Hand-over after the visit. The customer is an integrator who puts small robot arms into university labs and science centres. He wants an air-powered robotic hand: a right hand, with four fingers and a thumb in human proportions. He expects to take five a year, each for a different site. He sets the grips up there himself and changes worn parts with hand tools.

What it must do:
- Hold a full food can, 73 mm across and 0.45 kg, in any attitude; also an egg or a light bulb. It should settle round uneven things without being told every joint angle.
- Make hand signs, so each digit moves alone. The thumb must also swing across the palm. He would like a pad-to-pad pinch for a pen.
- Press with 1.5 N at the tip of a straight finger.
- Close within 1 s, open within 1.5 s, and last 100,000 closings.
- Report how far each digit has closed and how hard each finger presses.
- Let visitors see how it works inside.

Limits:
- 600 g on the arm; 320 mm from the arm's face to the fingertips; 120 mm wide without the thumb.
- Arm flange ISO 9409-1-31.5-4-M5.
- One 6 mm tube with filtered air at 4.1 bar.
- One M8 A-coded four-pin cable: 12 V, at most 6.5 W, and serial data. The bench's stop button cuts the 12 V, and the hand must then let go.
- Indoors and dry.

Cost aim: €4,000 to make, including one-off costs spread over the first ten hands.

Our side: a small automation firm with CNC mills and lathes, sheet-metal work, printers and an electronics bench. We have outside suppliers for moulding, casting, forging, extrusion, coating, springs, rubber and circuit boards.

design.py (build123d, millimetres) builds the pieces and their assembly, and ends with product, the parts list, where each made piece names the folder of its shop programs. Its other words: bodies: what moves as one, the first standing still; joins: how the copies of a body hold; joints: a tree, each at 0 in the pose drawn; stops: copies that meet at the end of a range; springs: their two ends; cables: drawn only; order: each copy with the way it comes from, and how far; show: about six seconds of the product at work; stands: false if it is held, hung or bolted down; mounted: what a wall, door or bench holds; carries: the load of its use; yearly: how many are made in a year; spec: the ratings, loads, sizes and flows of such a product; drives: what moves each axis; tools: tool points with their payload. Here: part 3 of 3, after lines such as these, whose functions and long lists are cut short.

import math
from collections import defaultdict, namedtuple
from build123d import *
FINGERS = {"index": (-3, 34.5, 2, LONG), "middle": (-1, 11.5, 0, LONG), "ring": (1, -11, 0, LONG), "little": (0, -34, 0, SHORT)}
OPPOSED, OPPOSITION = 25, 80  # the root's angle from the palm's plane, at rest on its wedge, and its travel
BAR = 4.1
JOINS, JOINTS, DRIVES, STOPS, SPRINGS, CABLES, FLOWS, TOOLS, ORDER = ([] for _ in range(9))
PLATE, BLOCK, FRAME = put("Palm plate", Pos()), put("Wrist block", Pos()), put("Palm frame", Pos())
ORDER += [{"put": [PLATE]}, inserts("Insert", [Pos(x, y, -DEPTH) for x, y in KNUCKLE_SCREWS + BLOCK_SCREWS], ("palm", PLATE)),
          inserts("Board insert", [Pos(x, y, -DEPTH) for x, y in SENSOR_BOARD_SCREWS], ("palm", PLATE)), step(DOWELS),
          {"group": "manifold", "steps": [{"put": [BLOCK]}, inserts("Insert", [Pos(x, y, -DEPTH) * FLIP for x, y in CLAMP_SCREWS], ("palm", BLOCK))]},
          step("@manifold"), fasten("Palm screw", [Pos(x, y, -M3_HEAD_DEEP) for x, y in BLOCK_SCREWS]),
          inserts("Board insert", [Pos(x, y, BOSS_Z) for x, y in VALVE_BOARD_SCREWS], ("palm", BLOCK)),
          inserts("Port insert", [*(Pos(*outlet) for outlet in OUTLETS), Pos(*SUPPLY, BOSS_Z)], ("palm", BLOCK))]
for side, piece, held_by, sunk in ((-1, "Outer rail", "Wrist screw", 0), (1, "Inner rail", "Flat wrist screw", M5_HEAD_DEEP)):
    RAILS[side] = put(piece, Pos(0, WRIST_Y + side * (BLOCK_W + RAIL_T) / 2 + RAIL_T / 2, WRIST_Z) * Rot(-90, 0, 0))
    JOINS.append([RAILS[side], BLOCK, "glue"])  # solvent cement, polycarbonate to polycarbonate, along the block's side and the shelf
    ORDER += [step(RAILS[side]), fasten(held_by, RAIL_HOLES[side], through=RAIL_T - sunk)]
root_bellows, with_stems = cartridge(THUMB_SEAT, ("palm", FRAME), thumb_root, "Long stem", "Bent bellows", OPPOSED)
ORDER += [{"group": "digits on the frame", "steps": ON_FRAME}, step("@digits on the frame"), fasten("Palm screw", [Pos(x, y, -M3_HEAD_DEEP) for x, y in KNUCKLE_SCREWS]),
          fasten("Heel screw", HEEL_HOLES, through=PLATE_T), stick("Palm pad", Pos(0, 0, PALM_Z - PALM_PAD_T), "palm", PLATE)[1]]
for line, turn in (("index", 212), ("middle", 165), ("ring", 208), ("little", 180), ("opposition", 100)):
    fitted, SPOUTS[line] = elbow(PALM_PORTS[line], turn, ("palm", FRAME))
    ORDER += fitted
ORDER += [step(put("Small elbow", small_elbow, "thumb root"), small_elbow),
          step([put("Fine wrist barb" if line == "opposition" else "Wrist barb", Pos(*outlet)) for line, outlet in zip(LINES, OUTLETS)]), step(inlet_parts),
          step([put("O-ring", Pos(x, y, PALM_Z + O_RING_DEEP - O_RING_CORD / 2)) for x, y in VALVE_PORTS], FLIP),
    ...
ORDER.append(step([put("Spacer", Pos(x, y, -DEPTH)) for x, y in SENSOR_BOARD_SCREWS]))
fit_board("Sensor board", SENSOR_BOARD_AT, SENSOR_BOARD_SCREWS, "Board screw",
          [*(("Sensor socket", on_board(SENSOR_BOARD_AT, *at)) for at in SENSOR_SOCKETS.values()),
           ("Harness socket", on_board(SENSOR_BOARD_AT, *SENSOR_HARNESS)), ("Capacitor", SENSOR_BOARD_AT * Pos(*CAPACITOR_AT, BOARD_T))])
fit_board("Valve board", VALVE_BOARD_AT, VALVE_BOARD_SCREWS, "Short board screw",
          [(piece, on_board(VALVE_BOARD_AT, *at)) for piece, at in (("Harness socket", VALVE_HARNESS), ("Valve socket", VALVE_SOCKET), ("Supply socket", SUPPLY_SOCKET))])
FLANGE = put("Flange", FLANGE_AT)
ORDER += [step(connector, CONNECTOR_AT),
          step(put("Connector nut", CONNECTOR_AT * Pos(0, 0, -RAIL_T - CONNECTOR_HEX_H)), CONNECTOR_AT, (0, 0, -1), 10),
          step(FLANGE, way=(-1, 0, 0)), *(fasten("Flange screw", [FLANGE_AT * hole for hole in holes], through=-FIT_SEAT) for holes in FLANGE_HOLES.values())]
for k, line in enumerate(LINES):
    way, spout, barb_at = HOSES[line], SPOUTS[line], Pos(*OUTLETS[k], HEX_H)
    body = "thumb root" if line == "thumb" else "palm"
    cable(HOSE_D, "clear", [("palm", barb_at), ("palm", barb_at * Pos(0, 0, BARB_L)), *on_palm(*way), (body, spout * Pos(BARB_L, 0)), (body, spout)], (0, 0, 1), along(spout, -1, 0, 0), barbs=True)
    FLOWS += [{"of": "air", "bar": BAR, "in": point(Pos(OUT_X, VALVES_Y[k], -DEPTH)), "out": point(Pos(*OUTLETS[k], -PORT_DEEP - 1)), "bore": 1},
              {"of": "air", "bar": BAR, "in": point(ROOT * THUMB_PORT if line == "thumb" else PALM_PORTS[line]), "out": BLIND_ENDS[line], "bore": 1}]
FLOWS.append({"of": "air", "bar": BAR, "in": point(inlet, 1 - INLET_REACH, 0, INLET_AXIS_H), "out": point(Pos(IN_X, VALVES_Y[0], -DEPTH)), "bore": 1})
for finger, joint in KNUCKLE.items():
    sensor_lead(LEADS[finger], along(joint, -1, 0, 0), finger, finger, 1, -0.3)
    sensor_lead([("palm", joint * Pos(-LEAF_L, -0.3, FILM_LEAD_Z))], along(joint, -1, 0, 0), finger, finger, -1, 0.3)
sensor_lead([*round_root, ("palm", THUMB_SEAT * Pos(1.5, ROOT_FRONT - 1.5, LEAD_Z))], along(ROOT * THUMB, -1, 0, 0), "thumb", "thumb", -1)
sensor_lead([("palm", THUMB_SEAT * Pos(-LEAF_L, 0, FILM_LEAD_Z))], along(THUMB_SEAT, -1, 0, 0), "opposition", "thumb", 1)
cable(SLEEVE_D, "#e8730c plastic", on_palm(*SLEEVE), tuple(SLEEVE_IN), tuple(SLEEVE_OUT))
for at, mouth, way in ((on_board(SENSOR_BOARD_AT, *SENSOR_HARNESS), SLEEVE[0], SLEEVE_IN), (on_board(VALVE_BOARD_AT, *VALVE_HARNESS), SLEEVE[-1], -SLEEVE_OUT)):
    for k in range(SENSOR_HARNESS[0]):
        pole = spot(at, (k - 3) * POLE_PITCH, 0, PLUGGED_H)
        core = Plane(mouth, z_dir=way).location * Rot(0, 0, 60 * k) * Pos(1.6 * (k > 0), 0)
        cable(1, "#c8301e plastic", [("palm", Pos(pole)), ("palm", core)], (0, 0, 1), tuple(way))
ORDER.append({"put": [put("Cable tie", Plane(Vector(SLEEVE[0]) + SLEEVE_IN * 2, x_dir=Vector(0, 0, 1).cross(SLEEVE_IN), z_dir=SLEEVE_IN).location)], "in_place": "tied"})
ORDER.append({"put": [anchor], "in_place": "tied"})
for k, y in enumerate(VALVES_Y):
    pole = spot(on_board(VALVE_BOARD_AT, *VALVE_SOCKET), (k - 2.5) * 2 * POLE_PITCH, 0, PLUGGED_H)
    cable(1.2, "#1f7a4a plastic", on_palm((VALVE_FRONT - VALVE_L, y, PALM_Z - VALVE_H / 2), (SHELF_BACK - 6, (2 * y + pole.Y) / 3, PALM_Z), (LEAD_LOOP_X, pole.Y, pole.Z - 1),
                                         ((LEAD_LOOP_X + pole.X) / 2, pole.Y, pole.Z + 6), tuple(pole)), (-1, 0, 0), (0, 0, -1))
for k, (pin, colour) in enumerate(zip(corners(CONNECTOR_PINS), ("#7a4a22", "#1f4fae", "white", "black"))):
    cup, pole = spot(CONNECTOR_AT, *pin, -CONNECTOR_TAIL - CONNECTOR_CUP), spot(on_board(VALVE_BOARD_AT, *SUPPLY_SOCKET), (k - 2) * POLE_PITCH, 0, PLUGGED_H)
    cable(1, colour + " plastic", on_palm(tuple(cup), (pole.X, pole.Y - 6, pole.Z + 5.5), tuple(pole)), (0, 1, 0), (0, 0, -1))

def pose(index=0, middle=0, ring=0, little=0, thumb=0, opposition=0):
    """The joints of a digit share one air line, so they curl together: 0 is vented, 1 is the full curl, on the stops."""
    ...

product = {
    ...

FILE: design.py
    # Air: up to 4.1 bar from the bench's tank, 5 um filter, regulator and 4.5 bar relief valve, by 6 mm tube to the inlet; a gallery feeds six valves.
    #   Valves 1 to 6 (little, ring, middle, index, opposition, thumb) each fill one line through the wrist block, an orifice barb and a hose, and vent it when off.
    #   Through its orifice a line closes in 0.45 s and opens in 1.1 s. Pulsed at 50 Hz, its pressure follows the pulse width with a ripple of 0.05 bar;
    #   the controller sets that by the line's bend film while the digit moves, and a finger's by its force film once it grips.
    # 12 V, 0.6 A: from the bench supply through its latching stop button to the M8 connector, the supply leads and socket, a 0.75 A fuse and a blocking diode.
    #   Six 2N7002 on the valve board, each with a flyback diode, switch the 83 mA coils by the green leads. Stop vents the hand.
    #   After 3 ms a timer chops each coil to half its current at 20 kHz: a grasp is held with 0.25 W a coil, and warms the bank by about 20 K.
    # 5 V, 30 mA: 78L05 on the valve board, for its ATtiny1616 (pulses the valves, talks to the bench by the M8 connector) and, by the harness, the sensor board.
    #   The bench's serial line enters through a resistor, so that it can't feed this rail while the stop is pressed: the controller resets, and starts with all lines vented.
    #   Six bend films, one a line, and four force films reach their dividers by the grey leads; a 74HC4067 passes one at a time to the controller's analogue input.
    "cables": CABLES,
    "order": ORDER,

    "show": [
        {"move": {**pose(0.6, 0.6, 0.6, 0.52, 0.04, OPPOSITION), **{finger + " base": 9 for finger in FINGERS}}, "seconds": 1.2},
        {"move": pose(), "seconds": 1},
        {"move": pose(ring=0.85, little=0.85, thumb=0.53, opposition=55), "seconds": 1},
        {"move": pose(middle=0.85, ring=0.85), "seconds": 1},  # "I love you"
        {"move": pose(0.8, 0.8, 0.8, 0.8, 0.18, 0), "seconds": 1},
        {"move": pose(), "seconds": 1},
    ],
    "stands": False,
    "mounted": [FLANGE],
    "carries": [{"on": [FRAME], "newtons": 4.5}],
    "spec": {"grams": 450, "volts": 12, "watts": 6.5, "flows": FLOWS, "loads": [{"in": root_bellows, "bar": BAR}], "mates": [[FLANGE, "PCD 31.5"]]},
}
